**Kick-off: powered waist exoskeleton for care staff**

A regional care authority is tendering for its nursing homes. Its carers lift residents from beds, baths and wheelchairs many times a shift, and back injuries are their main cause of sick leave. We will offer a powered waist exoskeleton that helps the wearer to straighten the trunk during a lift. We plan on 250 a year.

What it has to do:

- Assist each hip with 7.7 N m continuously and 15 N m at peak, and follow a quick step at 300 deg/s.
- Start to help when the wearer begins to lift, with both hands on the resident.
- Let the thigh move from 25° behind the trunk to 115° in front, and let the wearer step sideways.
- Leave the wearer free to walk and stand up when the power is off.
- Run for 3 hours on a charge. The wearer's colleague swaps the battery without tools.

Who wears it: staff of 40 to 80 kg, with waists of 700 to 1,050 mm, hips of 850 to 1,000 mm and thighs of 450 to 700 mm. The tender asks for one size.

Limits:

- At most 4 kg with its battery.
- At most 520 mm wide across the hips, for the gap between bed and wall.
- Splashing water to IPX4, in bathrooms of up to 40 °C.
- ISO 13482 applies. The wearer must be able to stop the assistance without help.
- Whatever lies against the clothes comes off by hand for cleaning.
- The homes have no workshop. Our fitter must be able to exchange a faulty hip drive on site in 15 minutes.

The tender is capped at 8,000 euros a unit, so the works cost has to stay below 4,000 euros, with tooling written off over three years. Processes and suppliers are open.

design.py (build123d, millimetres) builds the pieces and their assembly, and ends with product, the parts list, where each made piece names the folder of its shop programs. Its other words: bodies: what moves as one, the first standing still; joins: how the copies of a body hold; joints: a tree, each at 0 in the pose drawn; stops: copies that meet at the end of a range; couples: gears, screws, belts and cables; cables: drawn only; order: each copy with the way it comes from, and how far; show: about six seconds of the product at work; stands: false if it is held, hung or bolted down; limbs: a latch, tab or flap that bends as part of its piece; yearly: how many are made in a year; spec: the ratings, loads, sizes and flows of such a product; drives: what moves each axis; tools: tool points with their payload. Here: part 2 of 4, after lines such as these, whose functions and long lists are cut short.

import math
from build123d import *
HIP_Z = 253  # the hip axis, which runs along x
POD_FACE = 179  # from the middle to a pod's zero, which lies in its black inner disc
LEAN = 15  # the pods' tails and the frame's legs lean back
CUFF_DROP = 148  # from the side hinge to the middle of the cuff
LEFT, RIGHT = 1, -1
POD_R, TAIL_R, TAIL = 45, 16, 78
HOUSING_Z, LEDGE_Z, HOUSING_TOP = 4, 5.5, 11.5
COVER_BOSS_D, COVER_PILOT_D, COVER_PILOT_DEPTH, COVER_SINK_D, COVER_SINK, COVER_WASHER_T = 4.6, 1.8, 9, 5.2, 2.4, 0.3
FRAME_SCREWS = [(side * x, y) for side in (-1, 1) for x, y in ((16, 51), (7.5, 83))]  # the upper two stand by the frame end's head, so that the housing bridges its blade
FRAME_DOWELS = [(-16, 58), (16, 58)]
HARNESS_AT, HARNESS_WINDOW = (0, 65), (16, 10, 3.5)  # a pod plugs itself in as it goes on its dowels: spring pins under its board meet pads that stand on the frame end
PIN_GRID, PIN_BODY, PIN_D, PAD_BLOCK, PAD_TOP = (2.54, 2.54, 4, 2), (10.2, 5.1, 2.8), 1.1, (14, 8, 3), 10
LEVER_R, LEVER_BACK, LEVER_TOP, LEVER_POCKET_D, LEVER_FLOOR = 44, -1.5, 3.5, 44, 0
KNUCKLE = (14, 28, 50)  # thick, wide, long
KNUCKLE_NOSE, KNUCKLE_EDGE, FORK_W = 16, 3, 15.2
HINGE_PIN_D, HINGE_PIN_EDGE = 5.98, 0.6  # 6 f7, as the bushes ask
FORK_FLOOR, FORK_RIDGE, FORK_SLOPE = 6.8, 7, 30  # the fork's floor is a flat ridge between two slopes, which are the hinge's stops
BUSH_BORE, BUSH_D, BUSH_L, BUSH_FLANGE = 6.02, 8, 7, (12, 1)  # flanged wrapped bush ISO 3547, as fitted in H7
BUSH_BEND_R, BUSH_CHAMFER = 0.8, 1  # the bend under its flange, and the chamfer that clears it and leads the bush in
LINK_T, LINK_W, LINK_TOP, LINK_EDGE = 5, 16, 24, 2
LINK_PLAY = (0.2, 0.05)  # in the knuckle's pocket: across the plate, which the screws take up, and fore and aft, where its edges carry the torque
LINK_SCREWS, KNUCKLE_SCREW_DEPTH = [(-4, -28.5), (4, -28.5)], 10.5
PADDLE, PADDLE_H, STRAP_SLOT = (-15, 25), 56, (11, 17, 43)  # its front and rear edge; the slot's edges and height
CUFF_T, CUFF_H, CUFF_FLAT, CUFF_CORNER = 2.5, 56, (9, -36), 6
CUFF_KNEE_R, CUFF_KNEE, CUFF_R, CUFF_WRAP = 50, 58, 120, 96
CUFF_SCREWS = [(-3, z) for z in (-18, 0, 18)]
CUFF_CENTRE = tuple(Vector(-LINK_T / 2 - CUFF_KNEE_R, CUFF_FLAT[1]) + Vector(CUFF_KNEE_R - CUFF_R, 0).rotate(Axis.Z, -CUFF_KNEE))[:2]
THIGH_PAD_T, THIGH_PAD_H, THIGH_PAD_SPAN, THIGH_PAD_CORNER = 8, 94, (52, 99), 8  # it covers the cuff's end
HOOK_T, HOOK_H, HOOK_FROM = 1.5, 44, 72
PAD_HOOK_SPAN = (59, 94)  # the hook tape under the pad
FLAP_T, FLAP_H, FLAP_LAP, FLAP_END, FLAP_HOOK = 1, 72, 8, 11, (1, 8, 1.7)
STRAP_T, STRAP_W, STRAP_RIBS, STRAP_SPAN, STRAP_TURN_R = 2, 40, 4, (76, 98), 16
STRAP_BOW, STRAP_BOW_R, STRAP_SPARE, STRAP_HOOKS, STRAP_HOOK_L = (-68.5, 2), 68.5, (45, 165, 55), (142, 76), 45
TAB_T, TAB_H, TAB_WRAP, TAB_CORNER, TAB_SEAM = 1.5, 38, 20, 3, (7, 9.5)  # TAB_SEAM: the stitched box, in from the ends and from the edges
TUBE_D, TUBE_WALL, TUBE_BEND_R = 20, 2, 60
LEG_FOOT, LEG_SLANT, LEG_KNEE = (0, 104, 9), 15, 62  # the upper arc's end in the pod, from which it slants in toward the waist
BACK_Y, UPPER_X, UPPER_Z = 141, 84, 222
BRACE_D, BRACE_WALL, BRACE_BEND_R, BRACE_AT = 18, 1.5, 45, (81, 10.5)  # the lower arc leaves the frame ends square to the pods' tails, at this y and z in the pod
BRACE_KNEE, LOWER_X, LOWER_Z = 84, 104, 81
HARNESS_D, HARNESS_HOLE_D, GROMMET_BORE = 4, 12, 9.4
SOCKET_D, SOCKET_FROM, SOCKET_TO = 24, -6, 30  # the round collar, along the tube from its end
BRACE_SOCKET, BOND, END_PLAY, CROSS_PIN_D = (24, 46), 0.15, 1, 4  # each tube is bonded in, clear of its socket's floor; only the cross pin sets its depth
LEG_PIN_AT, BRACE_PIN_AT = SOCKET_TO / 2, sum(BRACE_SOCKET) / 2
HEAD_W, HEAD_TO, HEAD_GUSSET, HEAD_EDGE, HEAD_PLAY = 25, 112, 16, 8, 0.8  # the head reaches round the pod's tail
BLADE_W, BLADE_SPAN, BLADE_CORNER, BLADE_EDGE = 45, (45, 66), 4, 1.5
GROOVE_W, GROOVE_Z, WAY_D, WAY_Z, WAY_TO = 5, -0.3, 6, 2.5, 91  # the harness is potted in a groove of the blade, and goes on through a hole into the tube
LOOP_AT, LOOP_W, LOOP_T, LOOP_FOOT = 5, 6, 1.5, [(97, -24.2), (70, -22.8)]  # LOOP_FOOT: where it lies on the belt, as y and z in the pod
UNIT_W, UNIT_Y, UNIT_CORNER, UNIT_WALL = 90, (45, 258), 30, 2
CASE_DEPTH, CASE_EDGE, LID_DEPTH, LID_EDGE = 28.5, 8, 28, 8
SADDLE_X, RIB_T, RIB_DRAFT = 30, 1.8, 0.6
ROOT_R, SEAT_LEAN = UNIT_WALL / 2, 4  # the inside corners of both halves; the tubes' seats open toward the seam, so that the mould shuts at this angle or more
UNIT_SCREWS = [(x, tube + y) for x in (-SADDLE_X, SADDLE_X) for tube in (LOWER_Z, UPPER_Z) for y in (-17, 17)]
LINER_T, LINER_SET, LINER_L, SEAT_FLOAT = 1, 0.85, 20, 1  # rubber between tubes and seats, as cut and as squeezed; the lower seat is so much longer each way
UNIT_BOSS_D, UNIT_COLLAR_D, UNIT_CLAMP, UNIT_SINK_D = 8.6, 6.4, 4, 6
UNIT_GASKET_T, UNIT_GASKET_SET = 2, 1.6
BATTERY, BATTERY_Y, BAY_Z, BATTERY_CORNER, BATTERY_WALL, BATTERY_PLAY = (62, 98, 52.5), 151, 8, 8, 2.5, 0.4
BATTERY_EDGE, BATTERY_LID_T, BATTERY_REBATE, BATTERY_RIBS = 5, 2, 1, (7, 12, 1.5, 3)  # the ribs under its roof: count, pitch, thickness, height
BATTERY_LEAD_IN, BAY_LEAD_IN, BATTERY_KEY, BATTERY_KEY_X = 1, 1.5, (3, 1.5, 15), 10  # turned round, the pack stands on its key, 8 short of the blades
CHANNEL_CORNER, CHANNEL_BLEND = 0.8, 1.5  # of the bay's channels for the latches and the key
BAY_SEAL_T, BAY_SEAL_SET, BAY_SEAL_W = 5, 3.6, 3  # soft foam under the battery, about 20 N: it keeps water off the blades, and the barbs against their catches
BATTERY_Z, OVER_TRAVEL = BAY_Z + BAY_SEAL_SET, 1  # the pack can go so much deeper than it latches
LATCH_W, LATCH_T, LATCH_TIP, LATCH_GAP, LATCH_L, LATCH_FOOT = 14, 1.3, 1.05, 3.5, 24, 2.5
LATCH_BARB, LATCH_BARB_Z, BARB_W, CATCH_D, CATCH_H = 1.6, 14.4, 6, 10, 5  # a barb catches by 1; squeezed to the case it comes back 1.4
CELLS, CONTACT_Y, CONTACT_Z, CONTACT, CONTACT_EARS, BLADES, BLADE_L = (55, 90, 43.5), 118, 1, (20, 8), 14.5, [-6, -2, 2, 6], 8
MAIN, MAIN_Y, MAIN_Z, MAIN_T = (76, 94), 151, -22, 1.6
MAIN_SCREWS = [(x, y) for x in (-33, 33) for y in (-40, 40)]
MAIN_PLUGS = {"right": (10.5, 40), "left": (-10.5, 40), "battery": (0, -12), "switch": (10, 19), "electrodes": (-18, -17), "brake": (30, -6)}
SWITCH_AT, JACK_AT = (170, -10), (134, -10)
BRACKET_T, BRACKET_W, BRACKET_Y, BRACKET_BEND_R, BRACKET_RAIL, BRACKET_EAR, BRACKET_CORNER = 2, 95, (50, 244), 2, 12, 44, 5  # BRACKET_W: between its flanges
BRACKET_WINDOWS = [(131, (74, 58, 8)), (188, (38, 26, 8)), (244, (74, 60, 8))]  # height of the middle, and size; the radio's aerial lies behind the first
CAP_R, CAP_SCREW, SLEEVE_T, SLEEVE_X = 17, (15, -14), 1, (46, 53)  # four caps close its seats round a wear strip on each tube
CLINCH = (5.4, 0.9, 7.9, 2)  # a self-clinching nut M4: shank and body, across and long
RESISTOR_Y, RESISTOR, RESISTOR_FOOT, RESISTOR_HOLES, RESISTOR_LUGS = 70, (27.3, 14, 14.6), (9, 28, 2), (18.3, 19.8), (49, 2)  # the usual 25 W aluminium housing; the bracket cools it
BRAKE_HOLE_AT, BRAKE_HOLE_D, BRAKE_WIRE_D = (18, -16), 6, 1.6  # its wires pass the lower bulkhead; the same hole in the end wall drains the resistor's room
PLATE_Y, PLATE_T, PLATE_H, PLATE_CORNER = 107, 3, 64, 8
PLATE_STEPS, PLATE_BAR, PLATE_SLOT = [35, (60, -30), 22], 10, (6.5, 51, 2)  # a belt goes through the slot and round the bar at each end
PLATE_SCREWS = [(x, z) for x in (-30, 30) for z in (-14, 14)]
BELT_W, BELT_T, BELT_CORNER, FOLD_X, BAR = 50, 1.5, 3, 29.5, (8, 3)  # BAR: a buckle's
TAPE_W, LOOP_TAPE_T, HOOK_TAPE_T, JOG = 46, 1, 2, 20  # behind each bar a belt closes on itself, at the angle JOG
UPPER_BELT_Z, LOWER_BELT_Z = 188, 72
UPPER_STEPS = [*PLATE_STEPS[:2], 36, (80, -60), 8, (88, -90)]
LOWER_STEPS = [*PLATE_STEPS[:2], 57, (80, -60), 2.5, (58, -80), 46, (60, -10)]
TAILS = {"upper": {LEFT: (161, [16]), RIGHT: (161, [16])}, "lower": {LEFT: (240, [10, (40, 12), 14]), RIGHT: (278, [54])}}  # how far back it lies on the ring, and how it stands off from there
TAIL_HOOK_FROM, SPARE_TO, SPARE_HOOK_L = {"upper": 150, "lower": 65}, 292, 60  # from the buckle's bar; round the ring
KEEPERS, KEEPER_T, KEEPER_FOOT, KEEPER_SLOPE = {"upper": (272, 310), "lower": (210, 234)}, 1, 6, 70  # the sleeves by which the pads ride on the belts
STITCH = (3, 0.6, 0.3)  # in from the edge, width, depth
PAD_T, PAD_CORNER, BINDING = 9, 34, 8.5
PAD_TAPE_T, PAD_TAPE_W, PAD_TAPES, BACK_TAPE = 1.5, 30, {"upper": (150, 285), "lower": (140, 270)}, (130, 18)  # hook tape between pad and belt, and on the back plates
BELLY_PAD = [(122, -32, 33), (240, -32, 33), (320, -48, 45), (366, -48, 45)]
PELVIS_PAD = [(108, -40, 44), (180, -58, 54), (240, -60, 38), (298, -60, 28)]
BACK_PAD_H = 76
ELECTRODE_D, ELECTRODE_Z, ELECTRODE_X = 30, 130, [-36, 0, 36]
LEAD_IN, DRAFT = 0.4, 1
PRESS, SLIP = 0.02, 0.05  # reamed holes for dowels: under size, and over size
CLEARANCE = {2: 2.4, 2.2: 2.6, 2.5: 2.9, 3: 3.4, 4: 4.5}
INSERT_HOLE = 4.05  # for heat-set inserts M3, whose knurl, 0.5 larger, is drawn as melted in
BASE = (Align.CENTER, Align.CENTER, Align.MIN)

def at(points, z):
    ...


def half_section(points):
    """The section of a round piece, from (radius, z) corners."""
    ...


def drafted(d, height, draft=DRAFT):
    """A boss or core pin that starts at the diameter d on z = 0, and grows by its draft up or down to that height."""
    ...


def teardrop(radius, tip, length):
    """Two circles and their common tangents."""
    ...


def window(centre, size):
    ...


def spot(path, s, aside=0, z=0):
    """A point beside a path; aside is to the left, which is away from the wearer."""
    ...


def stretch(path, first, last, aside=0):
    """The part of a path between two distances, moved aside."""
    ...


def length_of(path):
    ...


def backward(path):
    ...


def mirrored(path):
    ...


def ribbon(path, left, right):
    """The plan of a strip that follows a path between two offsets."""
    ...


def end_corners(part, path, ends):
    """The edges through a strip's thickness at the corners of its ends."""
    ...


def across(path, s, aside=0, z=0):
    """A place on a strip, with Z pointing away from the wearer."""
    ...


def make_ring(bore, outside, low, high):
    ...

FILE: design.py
# ---- Thigh
def knuckle_side():
    """The knuckle seen from the front: round about the pin, and tapering to its nose."""
    half, low = KNUCKLE[0] / 2, KNUCKLE[0] / 2 - KNUCKLE[2]
    with BuildSketch(Plane.XZ) as side:
        with BuildLine():
            ThreePointArc((half, 0), (0, half), (-half, 0))
            Line((-half, 0), (-half, low + KNUCKLE_NOSE))
            TangentArc((-half, low + KNUCKLE_NOSE), (-LINK_T / 2 - 1.2, low), tangent=(0, -1))
            Line((-LINK_T / 2 - 1.2, low), (LINK_T / 2 + 1.2, low))
            TangentArc((half, low + KNUCKLE_NOSE), (LINK_T / 2 + 1.2, low), tangent=(0, -1))
            Line((half, low + KNUCKLE_NOSE), (half, 0))
        make_face()
    return side.sketch


KNUCKLE_LOW = KNUCKLE[0] / 2 - KNUCKLE[2]
FORK_EAVES = (KNUCKLE[0], -FORK_FLOOR - (KNUCKLE[0] - FORK_RIDGE / 2) * math.tan(math.radians(FORK_SLOPE)))
FORK = [(-FORK_EAVES[0], FORK_EAVES[1]), (-FORK_RIDGE / 2, -FORK_FLOOR), (FORK_RIDGE / 2, -FORK_FLOOR), FORK_EAVES]


def link_pocket():
    with BuildSketch(Plane.XY.offset(-LINK_TOP)) as pocket:
        RectangleRounded(LINK_T + LINK_PLAY[0], LINK_W + LINK_PLAY[1], LINK_EDGE + LINK_PLAY[1])
    return pocket.sketch


def make_knuckle():
    with BuildPart() as knuckle:
        extrude(knuckle_side(), amount=KNUCKLE[1] / 2, both=True)
        fillet([e for face in knuckle.faces().filter_by(Axis.Y) for e in face.edges()], KNUCKLE_EDGE)
        with BuildSketch(Plane.XZ):
            Polygon(*FORK, (KNUCKLE[0], KNUCKLE[0]), (-KNUCKLE[0], KNUCKLE[0]), align=None)
        extrude(amount=FORK_W / 2, both=True, mode=Mode.SUBTRACT)
        half, cheek = KNUCKLE[0] / 2, FORK_W / 2
        with BuildSketch():  # the cheeks lead the bushes' flanges in
            Polygon((half - LEAD_IN, cheek), (half + 1, cheek + LEAD_IN + 1), (half + 1, -cheek - LEAD_IN - 1), (half - LEAD_IN, -cheek), align=None)
        revolve(axis=Axis((0, 0, 0), (0, -1, 0)), revolution_arc=180, mode=Mode.SUBTRACT)
        with Locations(Plane.XZ):
            Hole((HINGE_PIN_D - PRESS) / 2)
        extrude(link_pocket(), amount=-KNUCKLE[2], mode=Mode.SUBTRACT)
        with Locations(*[Location((-KNUCKLE[0] / 2, y, z), (0, -90, 0)) for y, z in LINK_SCREWS]):
            CounterSinkHole(CLEARANCE[3] / 2, 1.12 * 3, KNUCKLE_SCREW_DEPTH, 90)
    return knuckle.part


def link_outline():
    """The bar and its paddle, with X to the rear and Y up from the side hinge."""
    (front, rear), low, high = PADDLE, -CUFF_DROP - PADDLE_H / 2, -CUFF_DROP + PADDLE_H / 2
    with BuildSketch() as outline:
        Polygon((-LINK_W / 2, -LINK_TOP), (-LINK_W / 2, high + 24), (front, high), (front, low), (rear, low), (rear, high), (LINK_W / 2, high + 24), (LINK_W / 2, -LINK_TOP), align=None)
        levels = outline.vertices().group_by(Axis.Y)
        for corners, radius in zip(levels, (8, 14, 40, LINK_EDGE + 0.5)):
            fillet([outline.vertices().sort_by_distance(v.center())[0] for v in corners], radius)
    return outline.sketch


def strap_slot():
    return window((sum(STRAP_SLOT[:2]) / 2, -CUFF_DROP), (STRAP_SLOT[1] - STRAP_SLOT[0], STRAP_SLOT[2], 2.2))


PADDLE_SCREWS = [(y, z - CUFF_DROP) for y, z in CUFF_SCREWS]


def make_thigh_link():
    with BuildPart() as link:
        extrude(link_outline(), amount=LINK_T / 2, both=True)
        fillet([e for face in link.faces().filter_by(Axis.Z) for e in face.edges()], LINK_EDGE)
        extrude(strap_slot(), amount=LINK_T, both=True, mode=Mode.SUBTRACT)
        with Locations(*LINK_SCREWS, *PADDLE_SCREWS):
            Hole(3 / 2)
    return link.part


def on_cuff(radius, first, last):
    """A path round the front of the thigh, between two angles from the link."""
    return tuple(Vector(*CUFF_CENTRE) + Vector(radius, 0).rotate(Axis.Z, -first))[:2], -90 - first, [(radius, first - last)]


CUFF_PATH = ((-(LINK_T + CUFF_T) / 2, CUFF_FLAT[0]), -90, [CUFF_FLAT[0] - CUFF_FLAT[1], (CUFF_KNEE_R - CUFF_T / 2, -CUFF_KNEE), (CUFF_R - CUFF_T / 2, CUFF_KNEE - CUFF_WRAP)])
THIGH_PAD_R = CUFF_R - CUFF_T - HOOK_T - THIGH_PAD_T  # its face toward the thigh
THIGH_PAD_PATH = on_cuff(THIGH_PAD_R + THIGH_PAD_T / 2, *THIGH_PAD_SPAN)
PAD_HOOK_PATH = on_cuff(CUFF_R - CUFF_T - HOOK_T / 2, *PAD_HOOK_SPAN)
HOOK_PATH = on_cuff(CUFF_R + HOOK_T / 2, HOOK_FROM, CUFF_WRAP - 1)
STRAP_R = CUFF_R + HOOK_T + STRAP_T / 2
TAB_PATH = on_cuff(STRAP_R + (STRAP_T + TAB_T) / 2, STRAP_SPAN[0] - 1, STRAP_SPAN[0] - 1 + TAB_WRAP)
STRAP_LAYER = STRAP_T + HOOK_T
STRAP_HOOK_R = STRAP_BOW_R + STRAP_LAYER
STRAP_HOOK_PLACES = [Pos(STRAP_BOW) * Rot(0, 0, angle) * Pos(STRAP_HOOK_R + (k - 0.5) * STRAP_LAYER, 0) for k, angle in enumerate(STRAP_HOOKS)]


def strap_path():
    """Off the cuff's end, straight to the inside of the thigh and round its back, out through the link's slot, back along itself, and folded."""
    front = on_cuff(STRAP_R, *STRAP_SPAN)
    between, more = Vector(STRAP_BOW) - spot(front, length_of(front), -STRAP_TURN_R), STRAP_BOW_R - STRAP_TURN_R
    leaves = 270 - math.degrees(math.atan2(between.Y, between.X) + math.asin(more / between.length))
    return *front[:2], [
        *front[2], (STRAP_TURN_R, STRAP_SPAN[1] - leaves), math.sqrt(between.length ** 2 - more ** 2), (STRAP_BOW_R, leaves - 340), (10, -20), 5, (4, 180), 9, (12, STRAP_SPARE[0]), 26.5,
        (STRAP_HOOK_R, STRAP_SPARE[1] - STRAP_SPARE[0]), (STRAP_LAYER / 2, -180), (STRAP_HOOK_R + STRAP_LAYER, STRAP_SPARE[2] - STRAP_SPARE[1])]


STRAP_PATH = strap_path()


def flap_path():
    """Along the cuff's flat from the rear, across the knee, and onto the pad's face."""
    first, radius, x = math.radians(THIGH_PAD_SPAN[0]), THIGH_PAD_R - FLAP_T / 2, -LINK_T / 2 - CUFF_T - FLAP_HOOK[2] - FLAP_T / 2
    bend = (x - CUFF_CENTRE[0] - radius * math.cos(first)) / (1 - math.cos(first))
    flat_to = CUFF_CENTRE[1] - (radius - bend) * math.sin(first)
    return (x, FLAP_END), -90, [FLAP_END - flat_to, (bend, -THIGH_PAD_SPAN[0]), (radius, -FLAP_LAP)]


FLAP_PATH = flap_path()
FLAP_HOOK_PATH = stretch(CUFF_PATH, *FLAP_HOOK[:2], -(CUFF_T + FLAP_HOOK[2]) / 2)


def strip(path, thick, high, corner):
    with BuildPart() as bent:
        extrude(ribbon(path, thick / 2, -thick / 2), amount=high / 2, both=True)
        fillet(end_corners(bent.part, path, (0, length_of(path))), corner)
    return bent.part


def make_thigh_cuff():
    with BuildPart() as cuff:
        add(strip(CUFF_PATH, CUFF_T, CUFF_H, CUFF_CORNER))
        with Locations(*[across(CUFF_PATH, CUFF_FLAT[0] - y, 0, z) for y, z in CUFF_SCREWS]):
            Cylinder(CLEARANCE[3] / 2, 2 * CUFF_T, mode=Mode.SUBTRACT)
    return cuff.part


def make_thigh_pad():
    return strip(THIGH_PAD_PATH, THIGH_PAD_T, THIGH_PAD_H, THIGH_PAD_CORNER)


def engrave(path, thick, side, seams):
    """The grooves of seams on a strip's left (1) or right (-1) face. Each seam runs along or across it, between two (distance, height) places."""
    _, wide, deep = STITCH
    with BuildPart() as grooves:
        for (a, low), (b, high) in (sorted(seam) for seam in seams):
            plan = ribbon(stretch(path, a - wide / 2, b + wide / 2), side * thick, side * (thick / 2 - deep))
            extrude(Pos(0, 0, (low + high) / 2) * plan, amount=(high - low + wide) / 2, both=True)
    return grooves.part


def tab_seams():
    first, last, edge = TAB_SEAM[0], length_of(TAB_PATH) - TAB_SEAM[0], TAB_H / 2 - TAB_SEAM[1]
    corners = [(first, -edge), (last, -edge), (last, edge), (first, edge)]
    return list(zip(corners, corners[1:] + corners[:1]))


def make_strap_tab():
    with BuildPart() as tab:
        add(strip(TAB_PATH, TAB_T, TAB_H, TAB_CORNER))
        add(engrave(TAB_PATH, TAB_T, 1, tab_seams()), mode=Mode.SUBTRACT)
    return tab.part


def make_strap_hook():  # hooks on both faces: it is laid between two layers of the strap, wherever they lap
    half = math.degrees(STRAP_HOOK_L / 2 / STRAP_HOOK_R)
    start = Vector(STRAP_HOOK_R, 0).rotate(Axis.Z, half) - Vector(STRAP_HOOK_R, 0)
    return strip((tuple(start)[:2], half - 90, [(STRAP_HOOK_R, -2 * half)]), HOOK_T, STRAP_W - 2, 3)


def make_thigh_strap():
    pitch = (STRAP_W + 1.2) / STRAP_RIBS
    with BuildPart() as strap:
        extrude(ribbon(STRAP_PATH, STRAP_T / 5, -STRAP_T / 5), amount=STRAP_W / 2 - 1, both=True)
        for k in range(STRAP_RIBS):
            extrude(Pos(0, 0, (k - (STRAP_RIBS - 1) / 2) * pitch) * ribbon(STRAP_PATH, STRAP_T / 2, -STRAP_T / 2), amount=(pitch - 1.2) / 2, both=True)
    return strap.part


def make_hinge_bush():
    bore, body, (flange, thick) = BUSH_BORE / 2, BUSH_D / 2, BUSH_FLANGE
    with BuildPart() as bush:
        with BuildSketch(Plane.XZ) as section:
            Polygon((bore, thick - BUSH_L), (body - LEAD_IN / 2, thick - BUSH_L), (body, thick - BUSH_L + LEAD_IN), (body, 0), (flange / 2, 0), (flange / 2, thick), (bore, thick), align=None)
            for corner, radius in (((body, 0), BUSH_BEND_R), ((bore, thick), BUSH_BEND_R + thick)):
                fillet(section.vertices().sort_by_distance(corner)[0], radius)
        revolve(axis=Axis.Z)
    return bush.part


def pin_profile(stock=0):
    """The hinge pin from end to end, with stock for grinding."""
    r, edge = HINGE_PIN_D / 2 + stock, HINGE_PIN_EDGE + stock
    return [(r - edge, KNUCKLE[1]), (r, KNUCKLE[1] - edge), (r, edge), (r - edge, 0)]


def make_hinge_pin():
    with BuildPart() as pin:
        revolve(half_section([(0, KNUCKLE[1]), *pin_profile(), (0, 0)]), Axis.Z)
    return pin.part


# ---- Frame
def pod_place(side, lean=LEAN):
    up = Vector(0, 0, 1).rotate(Axis.X, -lean)
    return Plane((side * POD_FACE, 0, HIP_Z), x_dir=up.cross(Vector(side, 0, 0)), z_dir=(side, 0, 0)).location


LEG = Pos(LEG_FOOT) * Rot(-LEG_SLANT, 0, 0)  # in the pod: Y runs up the tube from its end


def in_frame(side, place):
    """A place in a pod, measured from the middle of the hip axis."""
    return Pos(0, 0, -HIP_Z) * pod_place(side) * place


def on_leg(side, s):
    return in_frame(side, LEG * Pos(0, s, 0))


def on_brace(side, s):
    return in_frame(side, Pos(side * s, *BRACE_AT))


def arc_corners(on, end, knee, x, z):
    half = lambda side: [on(side, end).position, on(side, knee).position, Vector(side * x, BACK_Y, z)]
    return half(LEFT) + half(RIGHT)[::-1]


UPPER_ARC, LOWER_ARC = arc_corners(on_leg, 0, LEG_KNEE, UPPER_X, UPPER_Z), arc_corners(on_brace, BRACE_SOCKET[0], BRACE_KNEE, LOWER_X, LOWER_Z)
HARNESS_HOLE_AT = Vector(0, BACK_Y, UPPER_Z)  # the way out for both harnesses
# The cross pins point outward, where the assist does not strain the tubes. Their holes are reamed in one jig, which so sets both hip axes in line
UPPER_PINS, LOWER_PINS = ([on(side, s) for side in (LEFT, RIGHT)] for on, s in ((on_leg, LEG_PIN_AT), (on_brace, BRACE_PIN_AT)))


def bent_tube(corners, radius, d, wall):
    with BuildPart() as tube:
        with BuildLine():
            FilletPolyline(*corners, radius=radius)
        with BuildSketch(Plane(corners[0], z_dir=corners[1] - corners[0])):
            Circle(d / 2)
            Circle(d / 2 - wall, mode=Mode.SUBTRACT)
        sweep()
    return tube.part


def make_upper_arc():
    with BuildPart() as arc:
        add(bent_tube(UPPER_ARC, TUBE_BEND_R, TUBE_D, TUBE_WALL))
        with Locations(HARNESS_HOLE_AT):
            Cylinder(HARNESS_HOLE_D / 2, TUBE_D, align=(Align.CENTER, Align.CENTER, Align.MAX), mode=Mode.SUBTRACT)
        with Locations(*UPPER_PINS):
            Cylinder((CROSS_PIN_D + SLIP) / 2, SOCKET_D, mode=Mode.SUBTRACT)
    return arc.part


def make_lower_arc():
    with BuildPart() as arc:
        add(bent_tube(LOWER_ARC, BRACE_BEND_R, BRACE_D, BRACE_WALL))
        with Locations(*LOWER_PINS):
            Cylinder((CROSS_PIN_D + SLIP) / 2, SOCKET_D, mode=Mode.SUBTRACT)
    return arc.part


HEAD_TOP, HEAD_LOW, HEAD_HIGH = LEVER_BACK + SOCKET_D, BRACE_AT[0] - SOCKET_D / 2, BRACE_AT[0] + SOCKET_D / 2


def rounded_polygon(side, corners):
    """From (x, y, radius) corners of the left one."""
    with BuildSketch() as outline:
        Polygon(*[(side * x, y) for x, y, _ in corners][::side], align=None)
        for x, y, radius in corners:
            if radius:
                fillet(outline.vertices().sort_by_distance((side * x, y))[0], radius)
    return outline.sketch


def head_corners(mouth):
    return [(mouth, HEAD_LOW, 0), (mouth, HEAD_HIGH, 0), (HEAD_W / 2, HEAD_HIGH, HEAD_GUSSET), (HEAD_W / 2, HEAD_TO, 0), (-HEAD_W / 2, HEAD_TO, 0)]


def head_outline(side, mouth=BRACE_SOCKET[1]):
    return rounded_polygon(side, [*head_corners(mouth), (-HEAD_W / 2, HEAD_LOW, 0)])


def blade_outline(side):
    half, (low, high) = BLADE_W / 2, BLADE_SPAN
    return rounded_polygon(side, [(-half, low, BLADE_CORNER), (half, low, BLADE_CORNER), (half, HEAD_LOW, 2 * BLADE_CORNER), *head_corners(BRACE_SOCKET[1]), (-HEAD_W / 2, HEAD_HIGH - 4, HEAD_GUSSET), (-half, high, HEAD_GUSSET)])


def pod_room(side):
    """What the head leaves free, so that the pod goes straight on."""
    with BuildSketch(Plane.XY.offset(HOUSING_Z)) as room:
        add(teardrop(POD_R + HEAD_PLAY, TAIL_R + HEAD_PLAY, TAIL))
        with Locations((-side * POD_R / 2, 0)):
            Rectangle(POD_R, TAIL + TAIL_R + HEAD_PLAY, align=(Align.CENTER, Align.MIN))
    return room.sketch


def harness_bed():
    """The pocket for the contact pads, and the groove to the tip of the pod."""
    wide, long, corner = PAD_BLOCK
    with BuildSketch(Plane.XY.offset(GROOVE_Z)) as bed:
        with Locations(HARNESS_AT):
            RectangleRounded(wide + 2 * SLIP, long + 2 * SLIP, corner + SLIP)
        SlotCenterPoint((0, (HARNESS_AT[1] + TAIL + TAIL_R - GROOVE_W / 2) / 2), HARNESS_AT, GROOVE_W)
    return bed.sketch


def socket_mouths(side):
    """Each socket's mouth with Z pointing out of it, its tube, and its depth."""
    return [(Plane(LEG * Pos(0, SOCKET_TO, 0) * Rot(-90, 0, 0)), TUBE_D, SOCKET_TO + END_PLAY),
            (Plane((side * BRACE_SOCKET[1], *BRACE_AT), z_dir=(side, 0, 0)), BRACE_D, BRACE_SOCKET[1] - BRACE_SOCKET[0] + END_PLAY)]


def cross_pins(side):
    return [LEG * Pos(0, LEG_PIN_AT, 0), Pos(side * BRACE_PIN_AT, *BRACE_AT)]


def make_frame_end_left():  # in the pod's coordinates: a lug that joins both arcs without a weld
    top, collar = (Align.CENTER, Align.CENTER, Align.MAX), socket_mouths(LEFT)[0][0]
    with BuildPart() as end:
        extrude(Pos(0, 0, HOUSING_Z) * head_outline(LEFT), amount=HEAD_TOP - HOUSING_Z)
        crown = end.faces().sort_by(Axis.Z)[-1].edges()
        fillet([e for e in crown if e.center().Y < HEAD_TO - 0.1 and e.center().X < BRACE_SOCKET[1] - 0.1], HEAD_EDGE)
        extrude(pod_room(LEFT), amount=SOCKET_D, mode=Mode.SUBTRACT)
        extrude(Pos(0, 0, LEVER_BACK) * blade_outline(LEFT), amount=HOUSING_Z - LEVER_BACK)
        fillet(end.faces().sort_by(Axis.Z)[0].edges(), BLADE_EDGE)
        split(bisect_by=collar.offset(SOCKET_FROM - SOCKET_TO), keep=Keep.BOTTOM)
        with Locations(collar):  # the round collar that shows above the pod
            Cylinder(SOCKET_D / 2, SOCKET_TO - SOCKET_FROM, align=top)
        for mouth, d, depth in socket_mouths(LEFT):
            with Locations(mouth):
                Cylinder(d / 2 + BOND, depth, align=top, mode=Mode.SUBTRACT)
                Cone(d / 2 + BOND, d / 2 + BOND + LEAD_IN, LEAD_IN, align=top, mode=Mode.SUBTRACT)
        extrude(harness_bed(), amount=HOUSING_Z - GROOVE_Z, mode=Mode.SUBTRACT)
        with Locations(Plane((0, WAY_TO, WAY_Z), z_dir=(0, 1, 0))):
            Cylinder(WAY_D / 2, HEAD_TO - WAY_TO, align=BASE, mode=Mode.SUBTRACT)
        with Locations(*[Location((x, y, LEVER_BACK), (180, 0, 0)) for x, y in FRAME_SCREWS]):
            CounterSinkHole(CLEARANCE[4] / 2, 1.12 * 4, HOUSING_Z - LEVER_BACK, 90)
        with Locations(*FRAME_DOWELS):
            Hole((3 + SLIP) / 2)
        with Locations(*cross_pins(LEFT)):
            Cylinder((CROSS_PIN_D - PRESS) / 2, SOCKET_D + 1, mode=Mode.SUBTRACT)
    return end.part


def make_frame_end_right():
    return mirror(make_frame_end_left(), Plane.YZ)


def make_belt_loop():  # in the pod's coordinates: a hook-and-loop tie, wrapped round the collar; its foot hooks on the lower belt, and peels off when the belt is set or washed
    (high, outer), (low, inner) = LOOP_FOOT
    root = [tuple((LEG * Pos(0, LOOP_AT + s, -(SOCKET_D + LOOP_T) / 2)).position)[1:] for s in (-LOOP_W / 2, LOOP_W / 2)]
    with BuildPart() as loop:
        with BuildSketch(Plane(LEG * Pos(0, LOOP_AT, 0) * Rot(-90, 0, 0))):
            Circle(SOCKET_D / 2 + LOOP_T)
            Circle(SOCKET_D / 2 - 0.3, mode=Mode.SUBTRACT)
        extrude(amount=LOOP_W / 2, both=True)
        with BuildSketch(Plane.YZ):
            Polygon(*root, (high, outer), (low, inner), (low, inner + LOOP_T), (high - LOOP_W / 2, outer + LOOP_T), align=None)
        extrude(amount=LOOP_W / 2, both=True)
    return loop.part


# ---- Back unit
UNIT_MID, UNIT_H = sum(UNIT_Y) / 2, UNIT_Y[1] - UNIT_Y[0]
TUBES = [(UPPER_Z, TUBE_D, 0), (LOWER_Z, BRACE_D, SEAT_FLOAT)]
SEALED = (LOWER_Z + BRACE_D / 2 + SEAT_FLOAT + 1.2, UPPER_Z - TUBE_D / 2 - 1.2)  # the room between the tubes holds the electronics
BULKHEADS = (SEALED[0] + UNIT_WALL / 2, SEALED[1] - UNIT_WALL / 2)
PLATE_NUTS = [(x, belt + z) for belt in (UPPER_BELT_Z, LOWER_BELT_Z) for x, z in PLATE_SCREWS]
MAIN_INSERTS = [(x, MAIN_Y + y) for x, y in MAIN_SCREWS]
CONTACT_SCREWS = [(x, CONTACT_Y) for x in (-CONTACT_EARS, CONTACT_EARS)]
INSERT_DEPTH, MAIN_INSERT_DEPTH, LATCH_X = 7, 4.6, BATTERY[0] / 2 + LATCH_GAP + LATCH_T
CATCH_X, CATCH_Z = LATCH_X + LATCH_BARB + 0.3 - CATCH_D / 2, BATTERY_Z + LATCH_BARB_Z - CATCH_H


def on_wall(side, y, z):
    """A place on the case's drafted side wall, with Z pointing out."""
    return Pos(side * UNIT_W / 2, y, 0) * Rot(0, side * DRAFT, 0) * Pos(0, 0, z) * Rot(0, side * 90, 0)


PANEL_HOLES = [(on_wall(1, *SWITCH_AT), 12.2), (on_wall(-1, *JACK_AT), 8.2)]
BRAKE_HOLE = Pos(BRAKE_HOLE_AT[0], BULKHEADS[0], BRAKE_HOLE_AT[1]) * Rot(90, 0, 0)  # Z points down, toward the end wall

def unit_half(depth, edge, inset=0):
    """Half of the back unit as a block, from the seam to that depth."""
    with BuildPart() as half:
        with BuildSketch(), Locations((0, UNIT_MID)):
            RectangleRounded(UNIT_W - 2 * inset, UNIT_H - 2 * inset, UNIT_CORNER - inset)
        extrude(amount=abs(depth) - inset, taper=DRAFT)
        fillet(half.faces().sort_by(Axis.Z)[-1].edges(), edge - inset)
    return half.part if depth > 0 else mirror(half.part, Plane.XY)


def unit_room(depth, edge):
    """The inside of a half, less its bulkheads, the saddles for the tubes and the screw bosses."""
    flare = RIB_T / 2 + abs(depth) * math.tan(math.radians(RIB_DRAFT))
    rib = [(-RIB_T / 2, 0), (RIB_T / 2, 0), (flare, depth), (-flare, depth)]
    with BuildPart() as room:
        add(unit_half(depth, edge, UNIT_WALL))
        with BuildSketch(Plane.YZ), Locations(*[(y, 0) for y in BULKHEADS]):
            Polygon(*rib, align=None)
        extrude(amount=UNIT_W, both=True, mode=Mode.SUBTRACT)
        for y, d, _ in TUBES:
            with BuildSketch(Plane.XZ.offset(-y)), Locations((-SADDLE_X, 0), (SADDLE_X, 0)):
                Polygon(*rib, align=None)
            extrude(amount=d / 2 + 5, both=True, mode=Mode.SUBTRACT)
        with Locations(*UNIT_SCREWS):
            add(drafted(UNIT_BOSS_D, depth, RIB_DRAFT), mode=Mode.SUBTRACT)
    return room.part


def creases(part, *levels):
    """The sharp edges of a part, but for those that lie at the given heights."""
    faces = {}
    for face in part.faces():
        for edge in face.edges():
            faces.setdefault(edge, []).append(face)
    return [edge for edge, pair in faces.items() if all(abs((edge @ 0.5).Z - z) > 0.01 for z in levels) and pair[0].normal_at(edge @ 0.5).get_angle(pair[-1].normal_at(edge @ 0.5)) > 3]


def tube_seat(radius, free):
    """A round seat, so much longer each way, whose flanks run out straight to the seam."""
    lean = math.radians(SEAT_LEAN)
    flank = (free + radius * math.cos(lean), radius * math.sin(lean))
    with BuildSketch() as seat:
        with BuildLine():
            Line((free + radius / math.cos(lean), 0), flank)
            RadiusArc(flank, (free, radius), -radius)
            if free:
                Line((free, radius), (0, radius))
            mirror(about=Plane.YZ)
            mirror(about=Plane.XZ)
        make_face()
    return seat.sketch


def seam_profile():
    """The seam seen from the side: the gasket's rebate between the tubes' seats."""
    with BuildSketch(Plane.YZ) as profile:
        with Locations((sum(SEALED) / 2, 0)):
            Rectangle(SEALED[1] - SEALED[0] + 2, UNIT_GASKET_SET)
        for y, d, free in TUBES:
            with Locations((y, 0)):
                add(tube_seat(d / 2 + LINER_SET, free))
    return profile.sketch


def seam_cuts():
    """What both halves lose at the seam: the tubes' seats, the grommet's, and the gasket's rebate, in which collars round the screws stop the halves."""
    with BuildPart() as cuts:
        extrude(seam_profile(), amount=UNIT_W / 2 + 1, both=True)
        with Locations(*UNIT_SCREWS):
            Cylinder(UNIT_COLLAR_D / 2, UNIT_GASKET_T, mode=Mode.SUBTRACT)
        with Locations((0, BULKHEADS[1])):
            Cylinder(HARNESS_HOLE_D / 2, 2 * UNIT_WALL, rotation=(90, 0, 0))
    return cuts.part


def case_hollows():
    """What the case is open to from the outside: the window for the brake resistor, below the sealed room, and wells that core out the screw bosses."""
    with BuildPart() as hollows:
        with BuildSketch(Plane.XY.offset(-CASE_DEPTH)), Locations((0, RESISTOR_Y)):
            RectangleRounded(RESISTOR[0] + 4, RESISTOR_FOOT[1] + 2, 1.5)
            RectangleRounded(RESISTOR_LUGS[0] + 2, RESISTOR_LUGS[1] + 3, 1.5)
        extrude(amount=UNIT_WALL)
        with Locations(*at(UNIT_SCREWS, -INSERT_DEPTH - UNIT_WALL)):
            add(drafted(UNIT_SINK_D - 0.4, INSERT_DEPTH + UNIT_WALL - CASE_DEPTH, RIB_DRAFT))
    return hollows.part


def back_case_moulding():
    with BuildPart() as room:
        add(unit_room(-CASE_DEPTH, CASE_EDGE))
        with Locations(*at(MAIN_INSERTS, MAIN_Z)):
            add(drafted(UNIT_BOSS_D - 0.8, 1 - CASE_DEPTH - MAIN_Z), mode=Mode.SUBTRACT)
        fillet(creases(room.part, 0, MAIN_Z), ROOT_R)
    with BuildPart() as case:
        add(unit_half(-CASE_DEPTH, CASE_EDGE))
        for cut in (room.part, seam_cuts(), case_hollows()):
            add(cut, mode=Mode.SUBTRACT)
        for points, top, depth in ((UNIT_SCREWS, 0, INSERT_DEPTH), (MAIN_INSERTS, MAIN_Z, MAIN_INSERT_DEPTH)):  # for heat-set inserts
            with Locations(*at(points, top)):
                add(drafted(INSERT_HOLE, -depth, -RIB_DRAFT), mode=Mode.SUBTRACT)
    return case.part


def make_back_case():
    with BuildPart() as case:
        add(back_case_moulding())
        for place, d in PANEL_HOLES:
            with Locations(place):
                Cylinder(d / 2, 2 * UNIT_WALL + 2, mode=Mode.SUBTRACT)
        with Locations(BRAKE_HOLE * Pos(0, 0, -UNIT_WALL)):
            Cylinder(BRAKE_HOLE_D / 2, BULKHEADS[0], align=BASE, mode=Mode.SUBTRACT)
    return case.part


BRACKET_Z, SEAT_R = PLATE_Y - BACK_Y, TUBE_D / 2 + SLEEVE_T
CAP_PLACES = [(y, (d - TUBE_D) / 2) for y, d, _ in TUBES]  # on the thinner tube the cap sits further forward
CAP_SCREWS = [(side * CAP_SCREW[0], CAP_SCREW[1]) for side in (-1, 1)]
CAP_NUTS = [(y + a, z + b) for y, z in CAP_PLACES for a, b in CAP_SCREWS]
RESISTOR_STUDS = [(side * RESISTOR_HOLES[0] / 2, RESISTOR_Y - side * RESISTOR_HOLES[1] / 2) for side in (-1, 1)]


def bracket_flange():
    """A flange as (y, z): a rail with an ear for each tube."""
    (low, high), rail, half = BRACKET_Y, BRACKET_Z + BRACKET_RAIL, BRACKET_EAR / 2
    corners = [(low, BRACKET_Z), (high, BRACKET_Z), (high, 0), (UPPER_Z - half, 0), (UPPER_Z - half - 10, rail), (LOWER_Z + half + 10, rail), (LOWER_Z + half, 0), (LOWER_Z - half, 0), (low, rail)]
    with BuildSketch() as flange:
        add(rounded_polygon(LEFT, [(y, z, BRACKET_CORNER * (z > BRACKET_Z)) for y, z in corners]))
        for y, d, free in TUBES:
            with Locations((y, 0)):
                SlotCenterToCenter(2 * free, d + 2 * SLEEVE_T, mode=Mode.SUBTRACT) if free else Circle(d / 2 + SLEEVE_T, mode=Mode.SUBTRACT)
        with Locations(*CAP_NUTS):
            Circle(CLINCH[0] / 2, mode=Mode.SUBTRACT)
    return flange.sketch


def bracket_openings():
    with BuildSketch() as openings:
        for y, size in BRACKET_WINDOWS:
            add(window((0, y), size))
        for points, d in ((PLATE_NUTS, CLINCH[0]), (RESISTOR_STUDS, 3)):
            with Locations(*points):
                Circle(d / 2)
    return openings.sketch


def make_back_bracket():
    with BuildPart() as bracket:
        with BuildSketch(Plane.XZ):
            for inset, mode in ((0, Mode.ADD), (BRACKET_T, Mode.SUBTRACT)):
                RectangleRounded(BRACKET_W + 2 * (BRACKET_T - inset), -2 * (BRACKET_Z + inset), BRACKET_BEND_R + BRACKET_T - inset, mode=mode)
        extrude(amount=-UNIT_Y[1])
        extrude(Plane.YZ * bracket_flange(), amount=BRACKET_W, both=True, mode=Mode.INTERSECT)
        extrude(Pos(0, 0, BRACKET_Z) * bracket_openings(), amount=BRACKET_T, mode=Mode.SUBTRACT)
    return bracket.part


def make_bracket_cap():  # Y points to the rear from the upper tube's middle; it is pushed home on its tube, and then screwed tight
    (x, y), eye = CAP_SCREW, 5
    with BuildPart() as cap:
        with BuildSketch():
            Circle(CAP_R)
            with Locations((0, y - eye)):
                Rectangle(2 * CAP_R, eye - y, align=(Align.CENTER, Align.MIN))
                RectangleRounded(2 * (x + eye), 2 * eye + 1, eye - 1, align=(Align.CENTER, Align.MIN))
            with Locations((0, y)):
                SlotCenterToCenter(-2 * y, 2 * SEAT_R, rotation=90, mode=Mode.SUBTRACT)
            with Locations(*CAP_SCREWS):
                Circle(CLEARANCE[4] / 2, mode=Mode.SUBTRACT)
        extrude(amount=BRACKET_T)
    return cap.part


def make_brake_resistor():
    (long, wide, high), (foot, across_feet, thick), (lugs, lug_d) = RESISTOR, RESISTOR_FOOT, RESISTOR_LUGS
    with BuildPart() as resistor:
        Box(long, wide, high, align=BASE)
        fillet(resistor.edges().filter_by(Axis.X).group_by(Axis.Z)[-1], 4)
        with Locations(*[(math.copysign((long - foot) / 2, x), math.copysign(across_feet / 4, y - RESISTOR_Y)) for x, y in RESISTOR_STUDS]):
            Box(foot, across_feet / 2, thick, align=BASE)
        with Locations(*[(x, y - RESISTOR_Y) for x, y in RESISTOR_STUDS]):
            Hole(3.2 / 2)
        with Locations((0, 0, high / 2 + 0.5)):
            Cylinder(lug_d / 2, lugs, rotation=(0, 90, 0))
    return resistor.part


def make_brake_grommet():
    bore, body, half = BRAKE_WIRE_D + 0.2, BRAKE_HOLE_D / 2 + 0.15, UNIT_WALL / 2 + 0.1
    with BuildPart() as grommet:
        revolve(half_section([(bore, -half - 1), (body - 0.6, -half - 1), (body, -half), (body, half), (body + 1, half), (body + 1, half + 1), (bore, half + 1)]), Axis.Z)
    return grommet.part


def bay(wall=0):
    """The battery's bay with the channels for its latches and its key, or the block that holds it."""
    more, floor = BATTERY_PLAY + wall, Plane.XY.offset(BAY_Z - wall)
    with BuildPart() as hollow:
        with BuildSketch(floor):
            for x, y, wide, high, corner in ((0, 0, *BATTERY[:2], BATTERY_CORNER), (0, 0, 2 * LATCH_X + wall / 2, LATCH_W + 1, CHANNEL_CORNER), (BATTERY_KEY_X, -BATTERY[1] / 2, BATTERY_KEY[0] + 1, 2 * BATTERY_KEY[1], CHANNEL_CORNER)):
                with Locations((x, BATTERY_Y + y)):
                    RectangleRounded(wide + 2 * more, high + 2 * more, corner + more)
            if wall:  # the channels' walls blend into the bay's
                offset(amount=CHANNEL_BLEND)
                offset(amount=-CHANNEL_BLEND)
        extrude(amount=LID_DEPTH - BAY_Z + wall)
        draft(hollow.faces() - hollow.faces().filter_by(Axis.Z), floor, -RIB_DRAFT)
        fillet(hollow.faces().sort_by(Axis.Z)[0].edges(), ROOT_R + wall)
    return hollow.part


def cover_hollows():
    """What the cover is open to from the outside: the bay with its lead-in, and the wells for the screws' heads."""
    with BuildPart() as hollows:
        add(bay())
        with BuildSketch(Plane.XY.offset(LID_DEPTH - BAY_LEAD_IN - 0.2)), Locations((0, BATTERY_Y)):
            RectangleRounded(BATTERY[0] + 2 * BATTERY_PLAY, BATTERY[1] + 2 * BATTERY_PLAY, BATTERY_CORNER + BATTERY_PLAY)
        extrude(amount=BAY_LEAD_IN + 0.2, taper=-45)
        with Locations(*at(UNIT_SCREWS, UNIT_CLAMP)):
            add(drafted(UNIT_SINK_D, LID_DEPTH - UNIT_CLAMP, RIB_DRAFT))
    return hollows.part


def back_cover_moulding():
    with BuildPart() as room:
        add(unit_room(LID_DEPTH, LID_EDGE))
        add(bay(UNIT_WALL), mode=Mode.SUBTRACT)
        with Locations(*at(CONTACT_SCREWS, CONTACT_Z)):
            add(drafted(5, BAY_Z - CONTACT_Z - 1), mode=Mode.SUBTRACT)
        fillet(creases(room.part, 0, CONTACT_Z), ROOT_R)
    with BuildPart() as cover:
        add(unit_half(LID_DEPTH, LID_EDGE))
        for cut in (room.part, seam_cuts(), cover_hollows()):
            add(cut, mode=Mode.SUBTRACT)
        with Locations((0, CONTACT_Y, BAY_Z)):
            Box(CONTACT[0] + 0.4, CONTACT[1] + 0.4, 2 * BAY_Z, mode=Mode.SUBTRACT)
        for points, z, d, deep in ((CONTACT_SCREWS, CONTACT_Z, COVER_PILOT_D, 5.8), (UNIT_SCREWS, 0, CLEARANCE[3], UNIT_CLAMP)):
            with Locations(*at(points, z)):
                Cylinder(d / 2, deep, align=BASE, mode=Mode.SUBTRACT)
    return cover.part


def make_back_cover():
    with BuildPart() as cover:
        add(back_cover_moulding())
        with BuildSketch(Plane.XY.offset(CATCH_Z)), Locations((-CATCH_X, BATTERY_Y), (CATCH_X, BATTERY_Y)):  # catches for the battery's latches
            SlotCenterToCenter(BARB_W, CATCH_D, rotation=90)
        extrude(amount=CATCH_H, mode=Mode.SUBTRACT)
    return cover.part


def make_back_gasket():
    with BuildPart() as gasket:
        with BuildSketch():
            with Locations((0, sum(SEALED) / 2)):
                Rectangle(UNIT_W, SEALED[1] - SEALED[0])
                RectangleRounded(UNIT_W - 2 * UNIT_WALL, SEALED[1] - SEALED[0] - 2 * UNIT_WALL, 2, mode=Mode.SUBTRACT)
            with Locations(*[(x, y) for x, y in UNIT_SCREWS if SEALED[0] < y < SEALED[1]]):  # eyes round the screws that pass through the sealed room
                Circle(UNIT_BOSS_D / 2 + 0.5)
                Circle(UNIT_COLLAR_D / 2 + 0.1, mode=Mode.SUBTRACT)
            with Locations((0, BULKHEADS[1])):  # its ends butt against the grommet
                Rectangle(HARNESS_HOLE_D, 2 * UNIT_WALL, mode=Mode.SUBTRACT)
        extrude(amount=UNIT_GASKET_T)
    return gasket.part


def make_tube_liner(d):
    return make_ring(d, d + 2 * LINER_T, -LINER_L / 2, LINER_L / 2)


def battery_plan(inset):
    with BuildSketch() as plan:
        RectangleRounded(BATTERY[0] - 2 * inset, BATTERY[1] - 2 * inset, BATTERY_CORNER - inset)
    return plan.sketch


def make_bay_seal():  # it bears on the battery's lid
    with BuildPart() as seal:
        with BuildSketch():
            add(battery_plan(BATTERY_LEAD_IN))
            add(battery_plan(BATTERY_LEAD_IN + BAY_SEAL_W), mode=Mode.SUBTRACT)
        extrude(amount=BAY_SEAL_T)
    return seal.part


def battery_block(inset):
    with BuildPart() as block:
        extrude(battery_plan(inset), amount=BATTERY[2] - inset, taper=RIB_DRAFT)
        fillet(block.faces().sort_by(Axis.Z)[-1].edges(), BATTERY_EDGE - inset)
    return block.part


def battery_room():
    """The inside of the battery case with the lid's rebate, less the ribs, which keep a push of 250 N on its roof off the cells."""
    count, pitch, thick, high = BATTERY_RIBS
    with BuildPart() as room:
        add(battery_block(BATTERY_WALL))
        extrude(battery_plan(BATTERY_WALL - BATTERY_REBATE), amount=BATTERY_LID_T)
        with Locations((0, 0, BATTERY[2] - BATTERY_WALL - high)), GridLocations(0, pitch, 1, count):
            Box(BATTERY[0], thick, high, align=BASE, mode=Mode.SUBTRACT)
    return room.part


LATCH_INSIDE = [(LATCH_X - LATCH_T, LATCH_FOOT), (LATCH_X - LATCH_TIP, LATCH_L)]


def make_battery_case():
    side, (wide, proud, high) = BATTERY[0] / 2 - BATTERY_WALL + BATTERY_REBATE, BATTERY_KEY
    with BuildPart() as case:
        add(battery_block(0))
        chamfer(case.faces().sort_by(Axis.Z)[0].edges(), BATTERY_LEAD_IN)
        latch = [(side, 0), (LATCH_X - BATTERY_LEAD_IN, 0), (LATCH_X, BATTERY_LEAD_IN), (LATCH_X, LATCH_L), *LATCH_INSIDE[::-1], (side, LATCH_FOOT)]
        barb = [(LATCH_X, LATCH_BARB_Z - 4.4), (LATCH_X + LATCH_BARB, LATCH_BARB_Z - 0.4), (LATCH_X + LATCH_BARB, LATCH_BARB_Z), (LATCH_X, LATCH_BARB_Z)]
        for points, across_it in ((latch, LATCH_W), (barb, BARB_W)):  # two latches, squeezed to take the battery out
            with BuildSketch(Plane.XZ):
                Polygon(*points, align=None)
                mirror(about=Plane.YZ)
            extrude(amount=across_it / 2, both=True)
        with BuildSketch(Plane.XY.offset(BATTERY_LEAD_IN)), Locations((BATTERY_KEY_X, -BATTERY[1] / 2)):
            Rectangle(wide, 2 * proud)
        extrude(amount=high, taper=RIB_DRAFT)
        add(battery_room(), mode=Mode.SUBTRACT)
    return case.part


def make_battery_lid():
    with BuildPart() as lid:
        with BuildSketch():
            add(battery_plan(BATTERY_WALL - BATTERY_REBATE + 0.1))
            with Locations((0, CONTACT_Y - BATTERY_Y)):
                RectangleRounded(CONTACT[0] + 0.4, CONTACT[1] + 0.4, 1, mode=Mode.SUBTRACT)
        extrude(amount=BATTERY_LID_T)
    return lid.part


def make_cell_pack():
    with BuildPart() as pack:
        with BuildSketch(Plane.XY.offset(BATTERY_LID_T)):
            RectangleRounded(*CELLS[:2], 5)
        extrude(amount=CELLS[2])
        with BuildSketch(), Locations((0, CONTACT_Y - BATTERY_Y)):
            RectangleRounded(*CONTACT, 1)
        extrude(amount=BATTERY_LID_T)
        with Locations(*[(x, CONTACT_Y - BATTERY_Y) for x in BLADES]):
            Box(0.8, 5, BLADE_L + 0.5, align=BASE, mode=Mode.SUBTRACT)
    return pack.part


def make_battery_contacts():
    with BuildPart() as contacts:
        with Locations((0, 0, CONTACT_Z)):
            Box(2 * CONTACT_EARS + 6, CONTACT[1], 1.6, align=(Align.CENTER, Align.CENTER, Align.MAX))
            Box(*CONTACT, BATTERY_Z - OVER_TRAVEL - CONTACT_Z, align=BASE)
        with Locations(*[(x, 0, BATTERY_Z - OVER_TRAVEL) for x in BLADES]):
            Box(0.8, 4, BLADE_L, align=BASE)
        with Locations((-CONTACT_EARS, 0), (CONTACT_EARS, 0)):
            Hole(CLEARANCE[2.2] / 2)
    return contacts.part


def make_main_board():
    with BuildPart() as board:
        with BuildSketch():
            RectangleRounded(*MAIN, 3)
        extrude(amount=MAIN_T)
        with Locations(*MAIN_SCREWS):
            Hole(3.2 / 2)
        for name, count in (("battery", 2), ("brake", 3)):  # the pins of the two power sockets
            with Locations(MAIN_PLUGS[name]), Locations((0, 0.55)), GridLocations(3.96, 0, count, 1):
                Hole(1.7 / 2)
    return board.part


def make_panel_part(d, flange, proud, behind):
    """A round switch or socket: its flange lies on z = 0, its threaded body goes through the wall."""
    with BuildPart() as part:
        revolve(half_section([(0, -behind), (d / 2, -behind), (d / 2, 0), (flange / 2, 0), (flange / 2, 1), (flange / 2 - 1, 1.5), (d / 2 - 1, 1.5), (d / 2 - 1, proud), (0, proud)]), Axis.Z)
    return part.part


def make_nut(d, flats, high=2):
    with BuildPart() as nut:
        with BuildSketch():
            RegularPolygon(flats / 2, 6, major_radius=False)
            Circle(d / 2, mode=Mode.SUBTRACT)
        extrude(amount=high)
    return nut.part


def make_electrode():
    with BuildPart() as electrode:
        revolve(half_section([(0, 0), (ELECTRODE_D / 2, 0), (ELECTRODE_D / 2, 1), (6, 1), (6, 5), (5, 6), (0, 6)]), Axis.Z)
    return electrode.part


# ---- Belts and pads
def ring_path(steps):
    """The wearer's left half of a ring, along the inside of the belt's loop tape, closed to the middle of the front."""
    path = ((0, PLATE_Y), 0, steps)
    return (*path[:2], [*steps, spot(path, length_of(path)).X])


RINGS = {"upper": ring_path(UPPER_STEPS), "lower": ring_path(LOWER_STEPS)}
BELT_Z = {"upper": UPPER_BELT_Z, "lower": LOWER_BELT_Z}
PLATE_HALF = ((0, PLATE_Y), 0, PLATE_STEPS)
PLATE_END = length_of(PLATE_HALF)
BACK_PATH = (tuple(spot(mirrored(PLATE_HALF), PLATE_END))[:2], -PLATE_STEPS[1][1], [*PLATE_STEPS[:0:-1], 2 * PLATE_STEPS[0], *PLATE_STEPS[1:]])
PLATE_PATH = stretch(BACK_PATH, 0, 2 * PLATE_END, -PLATE_T / 2)


BELT_MID, BELT_GAP = LOOP_TAPE_T + BELT_T / 2, LOOP_TAPE_T + HOOK_TAPE_T
LAYER, FOLD_R = BELT_T + BELT_GAP, BAR[1] / 2 + BELT_MID
JOG_R = (2 * FOLD_R - LAYER) / (2 - 2 * math.cos(math.radians(JOG)))
JOG_STEPS, JOG_L = [(JOG_R, JOG), (JOG_R, -JOG)], 2 * JOG_R * math.sin(math.radians(JOG))
PAD_GAP = LAYER + PAD_TAPE_T


def belt_rear(ring, to):
    """The middle of a left belt: its spare length inside the ring, round the back plate's bar, and along the ring to that distance."""
    start, heading, spare = backward(stretch(RINGS[ring], PLATE_END + JOG_L, SPARE_TO, BELT_MID - LAYER))
    return start, heading, [*spare, *JOG_STEPS, PLATE_BAR, (FOLD_R, -180), *stretch(RINGS[ring], PLATE_END - PLATE_BAR, to, BELT_MID)[2]]


def to_buckle(ring):
    return belt_rear(ring, length_of(RINGS[ring]) - FOLD_X)


def belt_path(ring, side):
    """The middle of a whole belt, as if on the left: on round the buckle's bar, and back over itself."""
    (start, heading, steps), (lies_to, free), clear = to_buckle(ring), TAILS[ring][side], BAR[0] - BAR[1] / 2
    lying = backward(stretch(RINGS[ring], lies_to, length_of(RINGS[ring]) - FOLD_X - clear - JOG_L, BELT_MID + LAYER))
    return start, heading, [*steps, (FOLD_R, 180), clear, *JOG_STEPS, *lying[2], *free]


def sided(path, side):
    return path if side == LEFT else mirrored(path)


def belt_seams(ring, side):
    """Along both edges of the tail, and across its end."""
    first, last, edge = length_of(to_buckle(ring)) + math.pi * FOLD_R + 1, length_of(belt_path(ring, side)) - STITCH[0], BELT_W / 2 - STITCH[0]
    corners = [(first, -edge), (last, -edge), (last, edge), (first, edge)]
    return list(zip(corners, corners[1:]))


def belt(ring, side):
    path = sided(belt_path(ring, side), side)
    with BuildPart() as strap:
        add(strip(path, BELT_T, BELT_W, BELT_CORNER))
        add(engrave(path, BELT_T, -side, belt_seams(ring, side)), mode=Mode.SUBTRACT)
    return strap.part


def make_upper_belt_left():
    return belt("upper", LEFT)


def make_upper_belt_right():
    return belt("upper", RIGHT)


def make_lower_belt_left():
    return belt("lower", LEFT)


def make_lower_belt_right():
    return belt("lower", RIGHT)


def tape_spans(ring, side):
    """The four tapes that are sewn to a belt while it lies flat: where each begins and ends, its face, and its thickness."""
    hook, end = length_of(to_buckle(ring)) + TAIL_HOOK_FROM[ring], length_of(belt_path(ring, side)) - 1
    return {"outer loop": (1, hook, 1, LOOP_TAPE_T), "tail hook": (hook, end, 1, HOOK_TAPE_T),
            "spare hook": (1, 1 + SPARE_HOOK_L, -1, HOOK_TAPE_T), "inner loop": (1 + SPARE_HOOK_L, length_of(belt_rear(ring, SPARE_TO + 30)), -1, LOOP_TAPE_T)}


def make_belt_tape(ring, kind, side=LEFT):
    first, last, face, thick = tape_spans(ring, side)[kind]
    return strip(sided(stretch(belt_path(ring, side), first, last, face * (BELT_T + thick) / 2), side), thick, TAPE_W, 1)


def make_keeper(ring):  # it passes over the belt, and its feet hook on the pad above and below it
    start, heading, [(radius, turn)] = stretch(RINGS[ring], *KEEPERS[ring])
    centre, bend, rise = Vector(start) + Vector(0, -radius).rotate(Axis.Z, heading), 2, PAD_GAP + 2 * BELT_MID
    slope = (rise - 2 * bend * (1 - math.cos(math.radians(KEEPER_SLOPE)))) / math.sin(math.radians(KEEPER_SLOPE))
    half = ((radius + 2 * BELT_MID + KEEPER_T / 2, 0), 90, [BELT_W / 2 - 0.5, (bend, KEEPER_SLOPE), slope, (bend, -KEEPER_SLOPE), KEEPER_FOOT])
    with BuildPart() as keeper:
        with BuildSketch(Plane(centre, x_dir=Vector(start) - centre, z_dir=Vector(1, 0).rotate(Axis.Z, heading))):
            add(ribbon(half, KEEPER_T / 2, -KEEPER_T / 2))
            mirror(about=Plane.XZ)
        revolve(axis=Axis(centre, (0, 0, -1)), revolution_arc=-turn)
    return keeper.part


PLATE_SLOTS = [PLATE_BAR + PLATE_SLOT[0] / 2, length_of(PLATE_PATH) - PLATE_BAR - PLATE_SLOT[0] / 2]
PLATE_HOLES = [(length_of(PLATE_PATH) / 2 + x, z) for x, z in PLATE_SCREWS]


def make_back_plate():
    with BuildPart() as plate:
        add(strip(PLATE_PATH, PLATE_T, PLATE_H, PLATE_CORNER))
        with Locations(*[across(PLATE_PATH, s, 0, z) for s, z in PLATE_HOLES]):
            Cylinder(CLEARANCE[4] / 2, 2 * PLATE_T, mode=Mode.SUBTRACT)
        with BuildSketch(*[across(PLATE_PATH, s) for s in PLATE_SLOTS]):
            RectangleRounded(*PLATE_SLOT, rotation=90)
        extrude(amount=PLATE_T, both=True, mode=Mode.SUBTRACT)
    return plate.part


def cushion(path, rows, gap=0):
    """A pressed pad on the wearer's side of a path, with round ends and a bound edge."""
    length, count = rows[-1][0] - rows[0][0], 32

    def heights(s):
        a, b = next(pair for pair in zip(rows, rows[1:]) if s <= pair[1][0] + 1e-6)
        share = (1 - math.cos(math.pi * (s - a[0]) / (b[0] - a[0]))) / 2
        return [p + (q - p) * share for p, q in zip(a[1:], b[1:])]

    def rim(inset, depth):
        edges = []
        for way in (-1, 1):
            points = []
            for k in range(count + 1):
                share = (1 - math.cos(math.pi * k / count)) / 2
                low, high = heights(rows[0][0] + length * share)
                full = math.sqrt(1 - (1 - min(min(share, 1 - share) * length / PAD_CORNER, 1)) ** 2)
                points.append(spot(path, rows[0][0] + inset + (length - 2 * inset) * share, -gap - depth, (low + high) / 2 + way * ((high - low) / 2 - inset) * full))
            rise = [Vector(0, 0, points[1].Z - points[0].Z), Vector(0, 0, points[-1].Z - points[-2].Z)]
            edges.append(Edge.make_spline(points, rise, parameters=list(range(count + 1)), scale=False))
        return edges

    shoulder = [(BINDING + 4.5, 0), (BINDING + 2, 0.3), (BINDING, 1.1)]  # in from the edge, and down from the face
    binding = [(BINDING, 1.1), (BINDING - 2, 0.4), (4, 0.2), (1.2, 1.4)]
    under = lambda row: [(inset, PAD_T - depth) for inset, depth in row[::-1]]
    faces = [Face.make_surface_from_curves(*rim(shoulder[0][0], depth)) for depth in (0, PAD_T)]
    for row in (shoulder, binding + [(0, PAD_T / 2)] + under(binding), under(shoulder)):
        faces += Shell.make_loft([Wire(rim(*place)) for place in row]).faces()
    with BuildPart() as pad:
        add(Solid(Shell(faces)))
    return pad.part


def make_pad_tape(ring):
    return strip(stretch(RINGS[ring], *PAD_TAPES[ring], PAD_TAPE_T / 2 - PAD_GAP), PAD_TAPE_T, PAD_TAPE_W, 2)


def make_belly_pad_left():
    return cushion(RINGS["upper"], BELLY_PAD, PAD_GAP)


def make_belly_pad_right():
    return mirror(make_belly_pad_left(), Plane.YZ)


def make_pelvis_pad_left():
    return cushion(RINGS["lower"], PELVIS_PAD, PAD_GAP)


def make_pelvis_pad_right():
    return mirror(make_pelvis_pad_left(), Plane.YZ)


BACK_PAD_PATH = stretch(BACK_PATH, 0, 2 * PLATE_END, -PLATE_T - BELT_GAP)
BACK_PAD = [(s, -BACK_PAD_H / 2, BACK_PAD_H / 2) for s in (-4, length_of(BACK_PAD_PATH) + 4)]


def make_back_pad():
    return cushion(BACK_PAD_PATH, BACK_PAD)


def make_back_pad_tape():
    return strip(stretch(BACK_PATH, PLATE_END - BACK_TAPE[0] / 2, PLATE_END + BACK_TAPE[0] / 2, -PLATE_T - BELT_GAP / 2), BELT_GAP, BACK_TAPE[1], 2)


def both_halves(points):
    return [*points, *[(x, -y) for x, y in points[::-1]]]


BUCKLE_END = FOLD_X + BAR[0] - BAR[1] / 2


def belt_bar(side):
    with BuildSketch(Plane.XZ) as section:
        with Locations((side * (BUCKLE_END - BAR[0] / 2), 0)):
            SlotOverall(*BAR)
    return section.sketch


def buckle_prongs(more=0):
    with BuildSketch() as prongs:
        Polygon((12, 20.5), (12, 25), (1, 24), (-1, 26), (-13, 25.5), (-18, 20), (-16, 16.5), (0, 16.5), align=None)
        if more:
            offset(amount=more)
        else:
            Polygon((-11, 24), (-7.5, 20.5), (-3.5, 24), align=None, mode=Mode.SUBTRACT)
        mirror(about=Plane.XZ)
    return prongs.sketch
